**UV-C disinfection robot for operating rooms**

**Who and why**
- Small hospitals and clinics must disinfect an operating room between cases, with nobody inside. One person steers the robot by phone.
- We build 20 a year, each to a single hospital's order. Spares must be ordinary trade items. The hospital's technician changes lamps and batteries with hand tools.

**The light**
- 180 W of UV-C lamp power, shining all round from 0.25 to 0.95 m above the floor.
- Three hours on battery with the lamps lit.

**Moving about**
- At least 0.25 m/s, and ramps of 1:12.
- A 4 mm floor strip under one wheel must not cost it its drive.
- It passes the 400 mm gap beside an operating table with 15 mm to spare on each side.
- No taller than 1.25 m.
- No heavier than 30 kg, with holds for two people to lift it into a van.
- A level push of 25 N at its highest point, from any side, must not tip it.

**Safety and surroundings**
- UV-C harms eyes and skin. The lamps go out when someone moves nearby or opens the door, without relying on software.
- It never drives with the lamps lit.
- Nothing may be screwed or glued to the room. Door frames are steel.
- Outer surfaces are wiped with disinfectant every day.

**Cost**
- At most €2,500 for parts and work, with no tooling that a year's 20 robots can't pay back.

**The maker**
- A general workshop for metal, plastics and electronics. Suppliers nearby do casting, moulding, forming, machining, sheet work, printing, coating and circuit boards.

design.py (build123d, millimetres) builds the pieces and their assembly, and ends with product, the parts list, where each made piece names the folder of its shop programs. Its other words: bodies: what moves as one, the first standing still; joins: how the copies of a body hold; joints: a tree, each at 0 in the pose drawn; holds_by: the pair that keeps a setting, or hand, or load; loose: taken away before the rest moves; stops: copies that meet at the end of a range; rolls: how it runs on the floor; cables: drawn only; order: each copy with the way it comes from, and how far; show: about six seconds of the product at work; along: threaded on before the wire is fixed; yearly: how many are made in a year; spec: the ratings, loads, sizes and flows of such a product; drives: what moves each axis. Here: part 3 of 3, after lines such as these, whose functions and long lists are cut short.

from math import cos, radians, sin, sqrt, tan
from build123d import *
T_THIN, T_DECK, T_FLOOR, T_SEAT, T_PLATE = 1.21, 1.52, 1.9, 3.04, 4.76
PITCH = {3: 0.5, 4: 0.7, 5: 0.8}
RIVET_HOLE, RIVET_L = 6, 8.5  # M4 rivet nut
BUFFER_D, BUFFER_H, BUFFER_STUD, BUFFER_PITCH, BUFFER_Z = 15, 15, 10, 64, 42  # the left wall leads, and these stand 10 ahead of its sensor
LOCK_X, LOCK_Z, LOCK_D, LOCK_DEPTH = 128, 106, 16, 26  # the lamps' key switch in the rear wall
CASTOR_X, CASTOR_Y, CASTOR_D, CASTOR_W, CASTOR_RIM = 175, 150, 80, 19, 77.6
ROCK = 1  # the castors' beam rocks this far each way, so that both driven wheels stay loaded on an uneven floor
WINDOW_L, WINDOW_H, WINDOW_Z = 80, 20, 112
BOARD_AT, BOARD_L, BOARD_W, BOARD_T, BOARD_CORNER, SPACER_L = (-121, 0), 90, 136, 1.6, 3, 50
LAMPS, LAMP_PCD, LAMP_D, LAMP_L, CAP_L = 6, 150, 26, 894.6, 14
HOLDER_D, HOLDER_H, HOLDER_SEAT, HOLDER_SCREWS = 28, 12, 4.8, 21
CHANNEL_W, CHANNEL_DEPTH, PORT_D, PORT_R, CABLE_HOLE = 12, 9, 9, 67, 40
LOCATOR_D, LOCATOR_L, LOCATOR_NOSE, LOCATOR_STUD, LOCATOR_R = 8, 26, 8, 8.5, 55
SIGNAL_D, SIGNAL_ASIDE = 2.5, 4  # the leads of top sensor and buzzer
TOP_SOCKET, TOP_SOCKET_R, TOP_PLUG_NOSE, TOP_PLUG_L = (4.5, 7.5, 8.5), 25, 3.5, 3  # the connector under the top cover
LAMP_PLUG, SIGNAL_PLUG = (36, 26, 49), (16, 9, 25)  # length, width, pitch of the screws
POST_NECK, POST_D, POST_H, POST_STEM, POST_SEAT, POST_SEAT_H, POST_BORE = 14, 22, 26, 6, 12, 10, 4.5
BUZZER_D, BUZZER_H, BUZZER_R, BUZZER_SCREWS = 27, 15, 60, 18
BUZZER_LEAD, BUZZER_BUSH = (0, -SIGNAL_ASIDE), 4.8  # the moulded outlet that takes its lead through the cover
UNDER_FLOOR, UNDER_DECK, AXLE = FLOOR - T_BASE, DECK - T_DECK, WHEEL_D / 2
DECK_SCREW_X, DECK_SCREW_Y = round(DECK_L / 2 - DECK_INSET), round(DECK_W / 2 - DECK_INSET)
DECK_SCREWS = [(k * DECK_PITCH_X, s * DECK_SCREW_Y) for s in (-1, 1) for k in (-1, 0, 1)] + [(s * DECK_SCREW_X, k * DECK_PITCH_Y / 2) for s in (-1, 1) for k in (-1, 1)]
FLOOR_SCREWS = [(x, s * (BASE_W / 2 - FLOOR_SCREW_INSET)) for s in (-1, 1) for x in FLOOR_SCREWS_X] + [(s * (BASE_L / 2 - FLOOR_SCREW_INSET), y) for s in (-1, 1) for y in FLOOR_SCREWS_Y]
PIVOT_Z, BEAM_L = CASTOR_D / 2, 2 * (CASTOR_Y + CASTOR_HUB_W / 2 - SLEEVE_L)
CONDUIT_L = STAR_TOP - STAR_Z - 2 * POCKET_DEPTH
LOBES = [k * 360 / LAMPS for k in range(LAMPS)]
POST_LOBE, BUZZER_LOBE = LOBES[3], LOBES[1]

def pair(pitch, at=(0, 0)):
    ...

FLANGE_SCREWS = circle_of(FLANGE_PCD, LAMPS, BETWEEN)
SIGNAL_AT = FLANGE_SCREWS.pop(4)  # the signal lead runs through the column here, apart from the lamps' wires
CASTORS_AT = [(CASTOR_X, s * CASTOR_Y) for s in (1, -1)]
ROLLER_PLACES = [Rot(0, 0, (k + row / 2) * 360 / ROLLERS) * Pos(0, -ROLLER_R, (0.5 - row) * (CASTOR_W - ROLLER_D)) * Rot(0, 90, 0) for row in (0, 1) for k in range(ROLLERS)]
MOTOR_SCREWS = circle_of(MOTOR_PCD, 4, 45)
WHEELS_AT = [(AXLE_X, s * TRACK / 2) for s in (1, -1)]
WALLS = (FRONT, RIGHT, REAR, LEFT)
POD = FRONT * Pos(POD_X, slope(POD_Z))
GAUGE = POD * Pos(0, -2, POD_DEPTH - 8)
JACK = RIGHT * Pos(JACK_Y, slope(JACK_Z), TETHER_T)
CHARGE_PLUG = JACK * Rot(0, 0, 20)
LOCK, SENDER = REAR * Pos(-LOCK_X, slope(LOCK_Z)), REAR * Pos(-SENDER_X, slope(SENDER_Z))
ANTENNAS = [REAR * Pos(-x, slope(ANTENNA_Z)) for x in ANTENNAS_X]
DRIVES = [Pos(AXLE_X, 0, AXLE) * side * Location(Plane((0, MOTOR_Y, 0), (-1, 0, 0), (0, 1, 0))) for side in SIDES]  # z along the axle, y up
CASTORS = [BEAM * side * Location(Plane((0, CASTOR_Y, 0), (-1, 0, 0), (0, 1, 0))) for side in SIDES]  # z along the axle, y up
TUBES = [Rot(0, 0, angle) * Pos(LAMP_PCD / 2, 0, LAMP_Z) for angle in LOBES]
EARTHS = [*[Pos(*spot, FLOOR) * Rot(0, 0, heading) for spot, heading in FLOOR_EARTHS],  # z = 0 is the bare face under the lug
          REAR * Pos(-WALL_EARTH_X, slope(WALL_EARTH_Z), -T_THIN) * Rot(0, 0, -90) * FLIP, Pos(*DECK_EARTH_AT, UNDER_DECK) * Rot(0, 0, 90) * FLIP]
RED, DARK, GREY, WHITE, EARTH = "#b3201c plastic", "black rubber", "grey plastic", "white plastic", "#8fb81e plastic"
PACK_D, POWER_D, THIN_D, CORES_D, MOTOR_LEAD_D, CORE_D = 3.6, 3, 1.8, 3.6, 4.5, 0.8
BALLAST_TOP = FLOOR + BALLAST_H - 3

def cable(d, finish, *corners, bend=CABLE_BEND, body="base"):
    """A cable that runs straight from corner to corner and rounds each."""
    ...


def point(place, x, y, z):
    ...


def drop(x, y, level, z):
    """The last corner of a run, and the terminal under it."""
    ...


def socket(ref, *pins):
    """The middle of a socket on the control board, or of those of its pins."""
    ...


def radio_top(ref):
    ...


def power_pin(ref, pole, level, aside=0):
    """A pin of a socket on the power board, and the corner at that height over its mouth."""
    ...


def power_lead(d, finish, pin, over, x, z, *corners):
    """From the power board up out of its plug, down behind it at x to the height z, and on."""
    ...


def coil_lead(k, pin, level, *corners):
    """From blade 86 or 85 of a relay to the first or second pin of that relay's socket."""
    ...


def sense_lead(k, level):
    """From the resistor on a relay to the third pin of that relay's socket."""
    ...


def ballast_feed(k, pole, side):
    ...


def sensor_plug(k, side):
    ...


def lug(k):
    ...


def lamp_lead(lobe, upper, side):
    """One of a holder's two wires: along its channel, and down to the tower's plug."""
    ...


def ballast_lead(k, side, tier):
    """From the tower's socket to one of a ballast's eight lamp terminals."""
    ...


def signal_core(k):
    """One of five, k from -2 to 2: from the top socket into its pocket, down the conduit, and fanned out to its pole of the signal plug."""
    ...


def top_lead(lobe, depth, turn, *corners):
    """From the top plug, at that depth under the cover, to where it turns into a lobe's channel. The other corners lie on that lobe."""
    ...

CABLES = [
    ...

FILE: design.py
    cable(SIGNAL_D, GREY, point(LOCK, 0, 0, -LOCK_DEPTH), (128, 112, 94), (128, 92, 94), (128, 76, 117), (-72, 76, 117), (-72, -13, 117), (-82, -13, 100), socket("J17")),
    coil_lead(1, 1, 74, (-186, -80, 74), (-122, -80, 74), (-122, -80, 100)), coil_lead(1, 2, 100, (-119, -104, 100)), coil_lead(2, 1, 100), coil_lead(2, 2, 100),
    sense_lead(1, 111), sense_lead(2, 112),
    cable(SIGNAL_D, GREY, point(GAUGE, 0, 2, -1.2), point(POD, 0, 0, -6), (-98, -70, 114), (-68, -70, 114), (-68, -52, 114), (-86, -52, 114), socket("J6")),
    # motion sensors: front, right, rear, left; the tower's signals; antennas
    cable(SIGNAL_D, GREY, sensor_plug(0, -1), (-68, -159, 67), (-68, -81, 67), (-113, -81, 67), (-113, -81, 100), (-113, -62, 100), socket("J8")),
    cable(SIGNAL_D, GREY, sensor_plug(1, 1), (219, 70, 67), (219, 70, 102), (109, 70, 102), (109, 70, 121), (-68, 70, 121), (-68, 52, 121), (-86, 52, 121), socket("J9")),
    cable(SIGNAL_D, GREY, sensor_plug(2, 1), (-68, 159, 67), (-68, 80, 67), (-113, 80, 67), (-113, 80, 100), (-113, 62, 100), socket("J10")),
    cable(SIGNAL_D, GREY, sensor_plug(3, -1), (-219, 25, 67), (-190, 25, 67), (-190, 25, 86), (-159, 25, 86), (-159, 25, 104), (-159, 52, 104), socket("J11")),
    cable(CORES_D, GREY, (-SIGNAL_PLUG[0] / 2 - 3, SIGNAL_AT[1], WINDOW_Z), (-45, -30, 112), (-45, 6, 112), (-87, 6, 112), (-87, 42, 112), socket("J7")),
    cable(THIN_D, DARK, point(ANTENNAS[0], 0, 0, -7), (-130, 44, 113), (-147, 44, 113), (-147, 32, 113), (-147, 32, 128), (-135, 32, 128), radio_top("A2")),
    cable(THIN_D, DARK, point(ANTENNAS[1], 0, 0, -7), (-88, 58, 113), (-113, 58, 113), (-113, 58, 125), (-113, 38, 125), radio_top("A3")),
    # bonding: tower, skirt, deck
    cable(POWER_D, EARTH, lug(1), (126, -57, 30), (126, -57, 71), (66, -57, 71), (66, 0, 71), (-36, 0, 71), (-36, 0, 112), (-LAMP_PLUG[0] / 2 - 3, 0, WINDOW_Z)),
    cable(POWER_D, EARTH, lug(2), (-92, 70, 30), (-72, 70, 30), (-72, 70, 78), (-73, 159.5, 78), lug(4)),
    cable(POWER_D, EARTH, lug(3), (126, 57, 30), (126, 57, 131), (76, 57, 131), lug(5)),
    # charge socket to power board, and its break contact
    power_lead(CORES_D, DARK, *power_pin("J4", 0, 114), -176, 73, (-176, 43, 73), (-110, 43, 73), (-90, 43, 69), (122, 43, 69), (122, -44, 69), (196, -44, 69), point(JACK, 0, 0, -13)),
    cable(THIN_D, WHITE, point(JACK, -3, 0, -11), (218, -62, 69), (218, -62, 102), (114, -62, 102), (114, -74, 120), (-74, -74, 120), (-87, -62, 120), socket("J18", 2)),
    # the ballasts' supply loops on from one to the next; their outputs go to the lamps
    *[cable(POWER_D, colour, *drop(*ballast_feed(k, pole, 1)[:2], BALLAST_TOP + 12, BALLAST_TOP)[::-1], *drop(*ballast_feed(k + 1, pole, -1)[:2], BALLAST_TOP + 12, BALLAST_TOP))
      for k in (-1, 0) for pole, colour in ((1, RED), (-1, DARK))],
    *[ballast_lead(k, side, tier) for k in (-1, 0, 1) for side in (-1, 1) for tier in range(4)],
    *[lamp_lead(lobe, upper, side) for upper in (0, 1) for lobe in LOBES for side in (-1, 1)],
    # top sensor and buzzer to the top plug, and its socket to the signal plug
    top_lead(POST_LOBE, 3.8, -SIGNAL_ASIDE, (30, SIGNAL_ASIDE, -3.8), (PORT_R - 2, 4.6, -7.6), *drop(LAMP_PCD / 2 + 0.8, -0.4, -7.6, T_FLOOR + POST_H - POST_SEAT_H + 1)),
    top_lead(BUZZER_LOBE, 6.4, -2 * SIGNAL_ASIDE, *drop(BUZZER_R, BUZZER_LEAD[1], -6.4, T_FLOOR + 3)),
    *[signal_core(k) for k in range(-2, 3)],
    # the charging lead on the floor; the charger at its far end is left out
    cable(4, "#6e1820 plastic", point(CHARGE_PLUG, -16, 0, 8), (246, -105, 62), (250, -155, 24), (222, -186, 2), (190, -257, 2), (165, -370, 2), (129, -453, 2), (89, -521, 2),
          (55, -590, 2), (13, -647, 2), (-14, -711, 2), (-41, -754, 2), bend=25, body="charging lead"),
]

# ---------------------------------------------------------------- product

UP, DOWN = [0, 0, 1], [0, 0, -1]
BLACK, VIOLET, ZINC, MIRROR, BRIGHT = "#15151a paint", "#4f4cc8 paint", "zinc steel", "polished stainless steel", "polished aluminium"
MOTOR = "planetary gear motor 42 mm, brushed, 24 V 20 W, 84:1, 60 rpm, 1.4 N m, keyed shaft in two ball bearings for 160 N radial, with Hall encoder"
WHEEL = "robot wheel 100 x 25, non-marking rubber on an aluminium rim"
CASTOR = "omni wheel castor 80 x 19, two rows of six polyurethane rollers, two ball bearings on a sleeve for M8, 15 kg"
TUBE = "UV-C germicidal lamp T8 G13 30 W"
PIR = "PIR motion sensor module HC-SR501, 5 V"
RELAY = "automotive relay 24 V 30 A, normally open, with two output blades"
KEYED = "key switch 16 mm with its key, which comes out only when off, 30 V 1 A"
STOP = "emergency stop switch 22 mm, latching, one closed contact, 5 A"


def made(folder, material, finish, **more):
    return {"folder": folder, "material": material, "finish": finish, **more}


def bought(name, finish, material, grams, **more):
    return {"bought": name, "finish": finish, "material": material, "grams": grams, **more}


def tapped(d, spots, z0, z1, pitch=None, male=False):
    return [{"male": male, "d": d, "pitch": pitch or PITCH[d], "from": [x, y, z0], "to": [x, y, z1]} for x, y in spots]


def these(name, first, last=None):
    """The copies first to last of a piece; with one number, all up to it."""
    return [f"{name}-{k}" for k in (range(first, last + 1) if last else range(1, first + 1))]


def share(name, count, k):
    """The k-th set of `count` copies."""
    return these(name, count * (k - 1) + 1, count * k)


def put(names, way, travel, **more):
    return {"put": [names] if isinstance(names, str) else names, "from": list(way), "travel": travel, **more}


def first(*names):
    return {"put": list(names)}


def way(place, *direction):
    return [round(v, 4) for v in (place * Pos(*direction)).position - place.position]


def group(name, *steps):
    return {"group": name, "steps": list(steps)}


CENTRE = [(0, 0)]
STEEL, ALUMINIUM, STAINLESS = "steel DC01", "aluminium 6061-T6", "stainless steel 304"
WALL_NAMES = ["Front wall-1", "Right wall-1", "Rear wall-1", "Left wall-1"]

PIECES = {
    "Floor plate": made("floor_plate", STEEL, BLACK),
    "Fixed seat": made("fixed_seat", "mild steel S235", BLACK),
    "Front wall": made("front_wall", STEEL, BLACK),
    "Right wall": made("right_wall", STEEL, BLACK),
    "Rear wall": made("rear_wall", STEEL, BLACK),
    "Left wall": made("left_wall", STEEL, BLACK),
    "Deck": made("deck", STEEL, VIOLET),
    "Lifting bar": made("lifting_bar", "mild steel S235", BLACK),
    "Fuse cover": made("fuse_cover", STEEL, BLACK),
    "Bridge": made("bridge", STEEL, ZINC),
    "Battery tray": made("battery_tray", STEEL, ZINC),
    "Battery strap": made("battery_strap", STEEL, BLACK),
    "Battery mat": made("battery_mat", "rubber EPDM", "black rubber"),
    "Strap pad": made("strap_pad", "foam", "black foam"),
    "Motor block": made("motor_block", ALUMINIUM, "aluminium"),
    "Wheel hub": made("wheel_hub", "stainless steel 303", "stainless steel"),
    "Wheel hood": made("wheel_hood", "PETG", "black plastic"),
    "Castor beam": made("castor_beam", "mild steel S235", ZINC),
    "Guide bush": made("guide_bush", "acetal (POM)", "white plastic"),
    "Castor well": made("castor_well", "PETG", "black plastic"),
    "Sensor cradle": made("sensor_cradle", "PETG", "black plastic"),
    "Vent cup": made("vent_cup", "PETG", "black plastic"),
    "Gauge pod": made("gauge_pod", "PETG", "#3b3880 plastic"),
    "Control board": made("control_board", "FR4", "green"),
    "Power board": made("power_board", "FR4", "green"),
    "Column": made("column", STAINLESS, MIRROR),
    "Column flange": made("column_flange", STAINLESS, "stainless steel"),
    "Lamp star": made("lamp_star", ALUMINIUM, BRIGHT),
    "Foot plate": made("foot_plate", ALUMINIUM, BRIGHT),
    "Lead guide": made("lead_guide", "silicone", "white rubber"),
    "Holder gasket": made("holder_gasket", "silicone", "white rubber"),
    "Foot gasket": made("foot_gasket", "rubber EPDM", "black rubber"),
    "Top cover": made("top_cover", STAINLESS, MIRROR),
    "Sensor post": made("sensor_post", ALUMINIUM, "black anodised aluminium", threads=tapped(8, CENTRE, -POST_STEM, -1.5, 1, True)),

    "Gear motor": bought(MOTOR, "steel", "steel", 540, threads=tapped(4, MOTOR_SCREWS, 0, -8)),
    "Motor shaft": bought(MOTOR, "steel", "steel", 12),
    "Wheel rim": bought(WHEEL, "aluminium", "aluminium", 100),
    "Tyre": bought(WHEEL, "grey rubber", "rubber", 65),
    "Pivot pin": bought("clevis pin 6 x 68 with a groove for its clip", ZINC, "steel", 16),
    "Castor sleeve": bought(CASTOR, "steel", "steel", 10),
    "Castor wheel": bought(CASTOR, "black plastic", "PA6-GF30", 110),
    "Castor roller": bought(CASTOR, "grey plastic", "polyurethane", 1.7),
    "Battery": bought("Li-ion battery pack 7S3P, 25.2 V 15 Ah, 20 A, rigid case, with protection board, thermistor, fuse holder and two-pole blind-mate socket", "#1f5fb4 plastic", "ABS", 1850),
    "Pack fuse": bought("mini blade fuse 32 V 20 A", "#e0b020 plastic", "PA6", 0.6),
    "Battery plug": bought("blind-mate battery plug for a panel, two shrouded poles that float 1.5, 60 V 30 A", "black plastic", "PA6", 12),
    "Ballast": bought("electronic ballast 24 V DC with soft start and isolated outputs, 2 x 30 W T8", "white paint", "steel", 200),
    "Tower plug": bought("keyed blind-mate plug, 24 poles and a leading earth on its frame, 600 V 2 A", "#7d8288 plastic", "PA6", 25),
    "Tower socket": bought("keyed blind-mate socket, touch-proof, floating contacts, 24 poles and earth, 600 V 2 A", "#7d8288 plastic", "PA6", 35),
    "Signal plug": bought("keyed blind-mate plug, 5 poles, the screen on its frame, 50 V 1 A", "#7d8288 plastic", "PA6", 4),
    "Signal socket": bought("keyed blind-mate socket, floating contacts, 5 poles, 50 V 1 A", "#7d8288 plastic", "PA6", 7),
    "Locating pin": bought("guide pin 8 x 26 for blind-mate connectors, tapered nose, M5 stud", "stainless steel", "stainless steel", 10, threads=tapped(5, CENTRE, LOCATOR_STUD, 1, male=True)),
    "Signal conduit": bought("rigid PVC tube 8 x 1, cut to length", "grey plastic", "PVC", 28),
    "Top socket": bought("keyed in-line socket, 5 poles at 1.25, 50 V 1 A", "white plastic", "PA6", 0.3),
    "Top plug": bought("keyed in-line plug, 5 poles at 1.25, crimp contacts, 50 V 1 A", "white plastic", "PA6", 0.2),
    "Motor driver": bought("dual H-bridge motor driver board, 2 x DRV8874, 37 V, limited to 2 x 2.4 A", "#c0281e plastic", "FR4", 20),
    "Buffer": bought("rubber buffer 15 x 15 with an M4 stud, non-marking", "grey rubber", "rubber NR", 6, threads=tapped(4, CENTRE, 0, -BUFFER_STUD, male=True)),
    "Sense resistor": bought("resistor 47 k 0.5 W in an insulated 6.3 blade receptacle", "#1f5fb4 plastic", "PA6", 1.5),
    "Key switch": bought(KEYED, "chrome", "zinc", 25, threads=tapped(LOCK_D, CENTRE, 0, -12, 1, True)),
    "Lamp key": bought(KEYED, "nickel", "brass", 4),
    "Key switch nut": bought("panel nut M16 x 1", ZINC, "steel", 3, threads=tapped(LOCK_D, CENTRE, 0, 3, 1)),
    "Door sender": bought("supervised radio door switch with its own cell, 433 MHz, 20-bit code; sends shut every second, and open at once", "dark grey plastic", "ABS", 40),
    "Socket cap": bought("tethered rubber dust cap for an 8 mm socket", "black rubber", "rubber EPDM", 0.5),
    "Main relay": bought(RELAY, "black plastic", "PA6", 35),
    "Lamp relay": bought(RELAY, "black plastic", "PA6", 35),
    "Main switch": bought("rocker switch 22 mm, two poles, 30 V 20 A", "black plastic", "PA6", 25, threads=tapped(22, CENTRE, 0, -10, 1.5, True)),
    "Antenna": bought("puck antenna for a panel, 433 MHz and 2.4 GHz, with a U.FL lead", "black plastic", "ABS", 8, threads=tapped(6, CENTRE, 0, -7, 0.75, True)),
    "Stop switch": bought(STOP, "dark grey plastic", "PA6", 30, threads=tapped(22, CENTRE, 0, -12, 1.5, True)),
    "Stop button": bought(STOP, "#e8352e plastic", "PA6", 10),
    "Panel nut": bought("panel nut M22 x 1.5", "black plastic", "PA6", 2, threads=tapped(22, CENTRE, 0, 5, 1.5)),
    "Arming switch": bought("miniature toggle switch, one pole, 30 V 5 A", "blackened steel", "steel", 5, threads=tapped(6, CENTRE, 0, 7, 0.75, True)),
    "Push switch": bought("miniature toggle switch, two poles, sprung back to closed, 30 V 5 A", "blackened steel", "steel", 7, threads=tapped(6, CENTRE, 0, 7, 0.75, True)),
    "Charge socket": {"bought": "JACK 5.5x2.1"},
    "Charge plug": bought("angled barrel plug 5.5 x 2.1 of the 29.4 V 3 A charging lead", "black plastic", "PVC", 6),
    "Battery gauge": bought("LED voltmeter module, 24 V", "#5a1420 plastic", "FR4", 10),
    "Motion sensor": bought(PIR, "green plastic", "FR4", 5),
    "Motion sensor lens": bought(PIR, "white plastic", "HDPE", 2),
    "Top motion sensor": bought("miniature PIR motion sensor with lens, 12 mm body, 5 V", "white plastic", "ABS", 3),
    "Buzzer": bought("piezo buzzer 24 V 20 mA", "black plastic", "ABS", 8, threads=tapped(3, pair(BUZZER_SCREWS), 0, 8)),
    "UV lamp": bought(TUBE, "#c9f4ff plastic", "glass", 120),
    "Tube cap": bought(TUBE, "aluminium", "aluminium", 6),
    "Lamp holder": bought("G13 rotary holder, UV-stable, two spring contacts with push-in terminals, 600 V 2 A", "#b9c4cc plastic", "PBT-GF30 V0", 9, threads=tapped(3, [(0, x) for x, _ in pair(HOLDER_SCREWS)], 0, 8.5)),
    "Window grommet": bought("oval rubber grommet for an 80 x 20 hole", "black rubber", "rubber EPDM", 2),
    "Gauge grommet": bought("rubber grommet for an 8 hole", "black rubber", "rubber EPDM", 0.3),
    "Earth lug": bought("ring terminal M4", "tin", "copper", 1),
    "Spacer": bought("hexagon spacer M3 x 50, tapped at both ends", ZINC, "steel", 9, threads=tapped(3, CENTRE, 0, 10) + tapped(3, CENTRE, SPACER_L, SPACER_L - 10)),
    "Lower skirt nut": bought("blind rivet nut M4, thin head", ZINC, "steel", 1, threads=tapped(4, CENTRE, 3, RIVET_L), set=True),
    **{name: {"bought": size, "finish": "blackened steel"} for name, size in (
        ("Deck screw", "ISO7380 M4x6"), ("Sensor stud", "STUD M3x15"), ("Cup stud", "STUD M3x10"), ("Toggle nut", "ISO4035 M6x0.75"))},
    **{name: {"bought": size} for size, names in {
        "CLINCH M4": ("Floor nut", "Tray nut", "Fuse cover nut", "Upper skirt nut"), "CLINCH M5": ("Bridge nut",),
        "STANDOFF M3x10": ("Standoff",), "STANDOFF M3x20": ("Wall standoff",), "STUD M3x10": ("Bridge stud", "Strap stud"), "STUD M4x10": ("Earth stud",),
        "ISO7380 M3x6": ("Board screw", "Driver screw", "Tower plug screw"), "ISO7380 M3x8": ("Spacer screw", "Buzzer screw", "Power board screw"), "ISO7380 M3x10": ("Holder screw",),
        "ISO7380 M4x6": ("Fuse cover screw",), "ISO7380 M4x8": ("Tray screw", "Relay screw", "Ballast screw", "Bridge screw", "Cover screw"), "ISO7380 M4x10": ("Bar screw",), "ISO7380 M4x12": ("Floor screw",),
        "ISO7380 M5x10": ("Block screw",), "ISO7380 M5x12": ("Tower screw",), "ISO10642 M4x12": ("Foot screw",), "ISO4026 M4x5": ("Set screw",),
        "ISO7380 M8x35": ("Castor screw",), "ISO4762 M4x12": ("Wheel screw",), "ISO4762 M4x16": ("Motor screw",), "ISO4762 M5x12": ("Flange screw",),
        "ISO10511 M3": ("Sensor nut", "Cup nut", "Tower socket nut", "Battery plug nut"), "ISO10511 M4": ("Earth nut", "Buffer nut"), "ISO4035 M8x1": ("Socket nut", "Post nut"), "ISO4035 M6x0.75": ("Antenna nut",),
        "ISO4035 M5": ("Locating pin nut",),
        "TAPPING 2.2x6.5": ("Gauge screw",), "TAPPING 2.9x9.5": ("Pod screw", "Hood screw", "Well screw"), "ISO2338 4x8": ("Dowel",), "DIN6799 5": ("Pivot clip",),
        "MAGNET 12x3": ("Sender magnet",)}.items() for name in names},
}


def wheel_body(k):
    return [f"{name}-{k}" for name in ("Wheel hub", "Motor shaft", "Set screw", "Wheel rim", "Tyre")] + share("Wheel screw", 4, k)


def drive_steps(k):
    """One drive, built on the bench, set down on the floor plate and covered by its hood."""
    out, back = way(DRIVES[k - 1], 0, 0, 1), way(DRIVES[k - 1], 0, 0, -1)
    return [
        group(f"drive {k}", first(f"Motor block-{k}"), put(f"Dowel-{k}", DOWN, 10), put([f"Gear motor-{k}", f"Motor shaft-{k}"], back, 30), put(share("Motor screw", 4, k), out, 20),
              put(f"Wheel hub-{k}", out, 25), put(f"Set screw-{k}", UP, 12), put([f"Wheel rim-{k}", f"Tyre-{k}"], out, 30), put(share("Wheel screw", 4, k), out, 30)),
        put(f"@drive {k}", UP, 110), put(share("Block screw", 2, k), DOWN, 15), put(f"Wheel hood-{k}", UP, 90), put(share("Hood screw", 2, k), DOWN, 15)]


def castor_steps(k):
    """The wheel goes into its slot, is screwed to the beam's end, and is covered by its well."""
    out = way(CASTORS[k - 1], 0, 0, 1)
    return [put([f"Castor sleeve-{k}", f"Castor wheel-{k}", *rollers(k)], UP, 60), put(f"Castor screw-{k}", out, 45), put(f"Castor well-{k}", UP, 70), put(share("Well screw", 2, k), DOWN, 15)]


def pack_steps(k):
    """A pack is lifted into its bay on its tray, with the tower already bolted on, and plugs itself in. No lead moves with it."""
    return [group(f"pack {k}", first(f"Battery tray-{k}"), put(f"Battery mat-{k}", UP, 20), put(f"Battery-{k}", UP, 20), put(f"Pack fuse-{k}", UP, 20)),
            put(f"@pack {k}", DOWN, 110), put(share("Tray screw", 4, k), DOWN, 15)]


def wall_steps(k):
    """A motion sensor goes into its wall from inside."""
    inward = way(WALLS[k - 1], 0, 0, -1)
    return [put([f"Motion sensor-{k}", f"Motion sensor lens-{k}"], inward, 20), put(f"Sensor cradle-{k}", inward, 20), put(share("Sensor nut", 2, k), inward, 10)]


def star_steps(k):
    lamps, back = (UP, DOWN) if k == 1 else (DOWN, UP)
    return [group(f"star {k}", first(f"Lamp star-{k}"), put([f"Lead guide-{k}", *share("Holder gasket", LAMPS, k)], lamps, 10),
                  put(share("Lamp holder", LAMPS, k), lamps, 10), put(share("Holder screw", 2 * LAMPS, k), back, 20)),
            put(f"@star {k}", back, 20), put(share("Flange screw", len(FLANGE_SCREWS), k), back, 25)]


def lamp_step(k):
    """A tube slides in with its pins in line with the slots, and is given a quarter turn."""
    return put([f"UV lamp-{k}", *share("Tube cap", 2, k)], way(TUBES[k - 1], 1, 0, 0), 45, turn={"at": list(TUBES[k - 1].position), "axis": UP, "angle": 90})


def earth_steps(*numbers):
    up = way(EARTHS[numbers[0] - 1], 0, 0, 1)
    return [put([f"Earth {part}-{k}" for k in numbers], up, 15) for part in ("lug", "nut")]


def wall_of(x, y):
    return WALL_NAMES[1 + 2 * (x < 0)] if abs(y) < DECK_SCREW_Y else WALL_NAMES[2 * (y > 0)]


def rollers(k):
    return share("Castor roller", len(ROLLER_PLACES), k)


def castor_bodies(k, name):
    return {f"{name} castor wheel": [f"Castor wheel-{k}"], **{f"{name} roller {n}": [roller] for n, roller in enumerate(rollers(k), 1)}}


def castor_joints(k, name):
    """The wheel rolls along the robot, and its rollers across it."""
    wheel, places = f"{name} castor wheel", [CASTORS[k - 1] * place for place in ROLLER_PLACES]
    return [{"name": wheel, "type": "hinge", "on": "beam", "moves": wheel, "at": [*CASTORS_AT[k - 1], PIVOT_Z], "axis": [0, 1, 0]},
            *[{"name": f"{name} roller {n}", "type": "hinge", "on": wheel, "moves": f"{name} roller {n}", "at": list(place.position), "axis": way(place, 0, 0, 1)} for n, place in enumerate(places, 1)]]


OUTWARD = [way(wall, 0, 0, 1) for wall in WALLS]
INWARD = [way(wall, 0, 0, -1) for wall in WALLS]

product = {
    "name": "UV-C disinfection robot",
    "yearly": 20,
    "pieces": PIECES,
    "bodies": {
        "base": ["Floor plate-1"],
        "right wheel": wheel_body(1), "left wheel": wheel_body(2),
        "beam": ["Castor beam-1", *these("Guide bush", 2), *these("Castor sleeve", 2), *these("Castor screw", 2)],
        **castor_bodies(1, "right"), **castor_bodies(2, "left"),
        "charging lead": ["Charge plug-1"],
    },
    "joins": [
        *[[name, "Floor plate-1", "weld"] for name in ("Fixed seat-1", *these("Battery strap", 2))],  # MIG fillets outside the legs
        *[[WALL_NAMES[k - 1], WALL_NAMES[k], "weld"] for k in range(4)],  # TIG along the hips
        *[[name, "Column-1", "weld"] for name in these("Column flange", 2)],  # TIG edge welds, dressed flush
        *[[name, "Floor plate-1", "press"] for name in these("Floor nut", 12) + these("Tray nut", 8) + these("Standoff", 4) + these("Earth stud", 3)],
        *[[name, "Left wall-1", "press"] for name in these("Wall standoff", 4) + these("Fuse cover nut", 2)], ["Earth stud-4", "Rear wall-1", "press"], ["Earth stud-5", "Deck-1", "press"],
        *[[name, f"Battery strap-{k}", "press"] for k in (1, 2) for name in share("Strap stud", 2, k)],
        *[[name, "Bridge-1", "press"] for name in these("Bridge nut", LAMPS) + these("Bridge stud", 4)],
        *[[f"Upper skirt nut-{k}", wall_of(*spot), "press"] for k, spot in enumerate(DECK_SCREWS, 1)],
        *[[f"Lower skirt nut-{k}", wall_of(*spot), "crimp"] for k, spot in enumerate(FLOOR_SCREWS, 1)],  # set from below
        *[[name, wall, "press"] for k, wall in enumerate(WALL_NAMES, 1) for name in share("Sensor stud", 2, k)],
        *[[name, wall, "press"] for k, wall in enumerate(WALL_NAMES[1::2], 1) for name in share("Cup stud", 2, k)],
        *[[f"{name}-{k}", host, "press"] for k in (1, 2) for name, host in (("Dowel", f"Motor block-{k}"), ("Guide bush", "Castor beam-1"))],
        ["Pivot clip-1", "Pivot pin-1", "snap"],
        *[[name, host, join] for name in these("Sender magnet", 2) for host, join in (("Door sender-1", "glue"), ("Rear wall-1", "magnet"))],
        *[[f"Pack fuse-{k}", f"Battery-{k}", "press"] for k in (1, 2)], ["Top plug-1", "Top socket-1", "press"],
        ["Sense resistor-1", "Main relay-1", "press"], ["Sense resistor-2", "Lamp relay-1", "press"],
        *[[f"Tube cap-{2 * k - 1 + end}", f"Lamp holder-{k if end == 0 else LAMPS + 1 + (LAMPS // 2 + 1 - k) % LAMPS}", "snap"] for k in range(1, LAMPS + 1) for end in (0, 1)],  # the pins click past the holders' detents
        *[[f"Battery mat-{k}", f"Battery tray-{k}", "glue"] for k in (1, 2)], *[[name, f"Battery strap-{k}", "glue"] for k in (1, 2) for name in share("Strap pad", 2, k)],  # self-adhesive
        ["Top motion sensor-1", "Sensor post-1", "glue"], ["Top socket-1", "Lamp star-2", "glue"], ["Signal conduit-1", "Column flange-1", "glue"],  # silicone
        # The column is bedded in its seats and the foot plate on its star in silicone, and the top cover in a paste that doesn't set; neither is drawn
    ],
    "joints": [
        *[{"name": f"{side} wheel", "type": "hinge", "on": "base", "moves": f"{side} wheel", "at": [*at, AXLE], "axis": [0, 1, 0]} for side, at in zip(("right", "left"), WHEELS_AT)],
        {"name": "suspension", "type": "hinge", "on": "base", "moves": "beam", "at": [CASTOR_X, 0, PIVOT_Z], "axis": [1, 0, 0], "range": [-ROCK, ROCK], "holds_by": "load"},
        *castor_joints(1, "right"), *castor_joints(2, "left"),
        {"name": "unplug", "type": "slide", "on": "base", "moves": "charging lead", "at": list(JACK.position), "axis": OUTWARD[1], "range": [0, 30], "loose": True},
    ],
    "stops": [{"joint": "suspension", "at": s * ROCK, "between": ["Castor beam-1", "Fixed seat-1"]} for s in (-1, 1)],
    "drives": [{"joint": f"{side} wheel", "by": [f"Gear motor-{k}", f"Motor shaft-{k}"], "rated": 1.4, "peak": 3, "speed": 360, "brake": False} for k, side in enumerate(("right", "left"), 1)],
    "rolls": {"along": [-1, 0, 0], "wheels": [["right wheel", "Tyre-1"], ["left wheel", "Tyre-2"], ["right castor wheel", *rollers(1)], ["left castor wheel", *rollers(2)]]},
    "cables": CABLES,
    "order": [
        first("Floor plate-1"), put(["Fixed seat-1", *these("Battery strap", 2)], UP, 10),
        put(these("Tray nut", 8), UP, 10), put(these("Floor nut", 12) + these("Standoff", 4) + these("Earth stud", 3), DOWN, 15), put(these("Strap stud", 4), DOWN, 100),
        put(these("Strap pad", 4), DOWN, 100), put(these("Battery plug", 2), UP, 20), put(these("Battery plug nut", 4), UP, 15),
        group("beam", first("Castor beam-1"), put("Guide bush-1", [1, 0, 0], 20), put("Guide bush-2", [-1, 0, 0], 20)), put("@beam", [0, 1, 0], 190),
        put("Pivot pin-1", [1, 0, 0], 75), put("Pivot clip-1", UP, 15), *castor_steps(1), *castor_steps(2),
        *drive_steps(1), *drive_steps(2),
        put(["Motor driver-1", "Main relay-1", "Lamp relay-1", *these("Ballast", 3)], UP, 100),
        put(these("Driver screw", 4) + these("Relay screw", 2) + these("Ballast screw", 6), UP, 40), put(these("Sense resistor", 2), UP, 15), *earth_steps(1),
        put(these("Spacer", 6), UP, 60), put(these("Spacer screw", 6), DOWN, 15),
        group("bridge", first("Bridge-1"), put(these("Bridge nut", LAMPS), DOWN, 10), put(these("Bridge stud", 4), UP, 15),
              put(["Tower socket-1", "Signal socket-1"], DOWN, 15), put(these("Tower socket nut", 4), DOWN, 15), put("Window grommet-1", [1, 0, 0], 10), put("Window grommet-2", [-1, 0, 0], 10)),
        put("@bridge", UP, 120), put(these("Bridge screw", 4), UP, 20), put("Control board-1", UP, 40), put(these("Board screw", 6), UP, 20),
        group("skirt", first("Right wall-1", "Left wall-1"), put("Front wall-1", [0, -1, 0], 30), put("Rear wall-1", [0, 1, 0], 30),
              put(these("Upper skirt nut", 10), DOWN, 10), put(these("Lower skirt nut", 12), DOWN, 15), put(these("Fuse cover nut", 2), INWARD[3], 10),
              *[put(share("Sensor stud", 2, k) + (share("Cup stud", 2, k // 2) if k % 2 == 0 else []), OUTWARD[k - 1], 15) for k in (1, 2, 3, 4)],
              put(these("Wall standoff", 4), OUTWARD[3], 25), put("Earth stud-4", OUTWARD[2], 15), *earth_steps(4),
              put(these("Buffer", 2), OUTWARD[3], 15), put(these("Buffer nut", 2), INWARD[3], 15),
              *[step for k in (1, 2, 3, 4) for step in wall_steps(k)],
              *[put(names, INWARD[2 * k - 1], 20) for k in (1, 2) for names in (f"Vent cup-{k}", share("Cup nut", 2, k))],
              put("Gauge grommet-1", OUTWARD[0], 10),
              group("gauge", first("Gauge pod-1"), put("Battery gauge-1", INWARD[0], 20), put(these("Gauge screw", 2), INWARD[0], 20)),
              put("@gauge", OUTWARD[0], 15), put(these("Pod screw", 2), INWARD[0], 15),
              put("Socket cap-1", OUTWARD[1], 10), put("Charge socket-1", OUTWARD[1], 20), put("Socket nut-1", INWARD[1], 15), put("Main switch-1", OUTWARD[3], 30), put("Panel nut-1", INWARD[3], 30),
              put("Power board-1", INWARD[3], 70), put(these("Power board screw", 4), INWARD[3], 15), put("Fuse cover-1", OUTWARD[3], 15), put(these("Fuse cover screw", 2), OUTWARD[3], 15),
              put(["Key switch-1", "Lamp key-1"], OUTWARD[2], 35), put("Key switch nut-1", INWARD[2], 30),
              put(these("Antenna", 2), OUTWARD[2], 15), put(these("Antenna nut", 2), INWARD[2], 15)),
        put("@skirt", UP, 120), put(these("Floor screw", 12), DOWN, 15), *earth_steps(2, 3),
        group("deck", first("Deck-1"), put("Earth stud-5", UP, 15), *earth_steps(5),
              put(["Stop switch-1", "Stop button-1"], UP, 45), put("Panel nut-2", DOWN, 40), put(["Arming switch-1", "Push switch-1"], DOWN, 25), put(these("Toggle nut", 2), UP, 20)),
        put("@deck", UP, 50), put(these("Lifting bar", 2), UP, 20), put(these("Deck screw", 6) + these("Bar screw", 4), UP, 12), put("Foot gasket-1", UP, 10),
        group("tower", first("Column-1"), put("Column flange-1", DOWN, 10), put("Column flange-2", UP, 10), *star_steps(1), put("Signal conduit-1", UP, CONDUIT_L), *star_steps(2),
              put("Top socket-1", UP, 15),  # its lead is fed down the conduit, and the cores are clipped into the signal plug before that is screwed on
              group("foot", first("Foot plate-1"), put(these("Locating pin", 2), DOWN, 15), put(these("Locating pin nut", 2), UP, 10)),
              put("@foot", DOWN, 10), put(these("Foot screw", LAMPS), DOWN, 15), put(["Tower plug-1", "Signal plug-1"], DOWN, 10), put(these("Tower plug screw", 4), DOWN, 20),
              group("top cover", first("Top cover-1"), put(["Sensor post-1", "Buzzer-1"], UP, 12), put(["Post nut-1", *these("Buzzer screw", 2)], DOWN, 12), put("Top motion sensor-1", UP, 15)),
              {"put": ["Top plug-1"], "path": [[0, TOP_PLUG_NOSE + 1, 0], [0, 0, 15]]},  # with the cover tipped up on its leads
              put("@top cover", UP, 15), put(these("Cover screw", LAMPS), UP, 12)),
        put("@tower", UP, 40), put(these("Tower screw", LAMPS), UP, 30),  # its pins find the bridge, and then it plugs itself in
        *pack_steps(1), *pack_steps(2),
        *[lamp_step(k) for k in range(1, LAMPS + 1)],
        group("sender", first("Door sender-1"), put(these("Sender magnet", 2), INWARD[2], 10)), put("@sender", OUTWARD[2], 15), put("Charge plug-1", OUTWARD[1], 15),
    ],
    "show": [
        {"move": {"unplug": 30}, "seconds": 0.5},
        {"move": {"roll": 550}, "seconds": 1.8, "steady": True},
        {"light": True, "seconds": 1.2},
        {"light": False, "seconds": 0.3},
        {"move": {"roll": 0}, "seconds": 1.8, "steady": True},
        {"light": True, "seconds": 1},
    ],
    "spec": {"grams": 23000, "volts": 25.2, "watts": 235, "run_hours": 3},
}
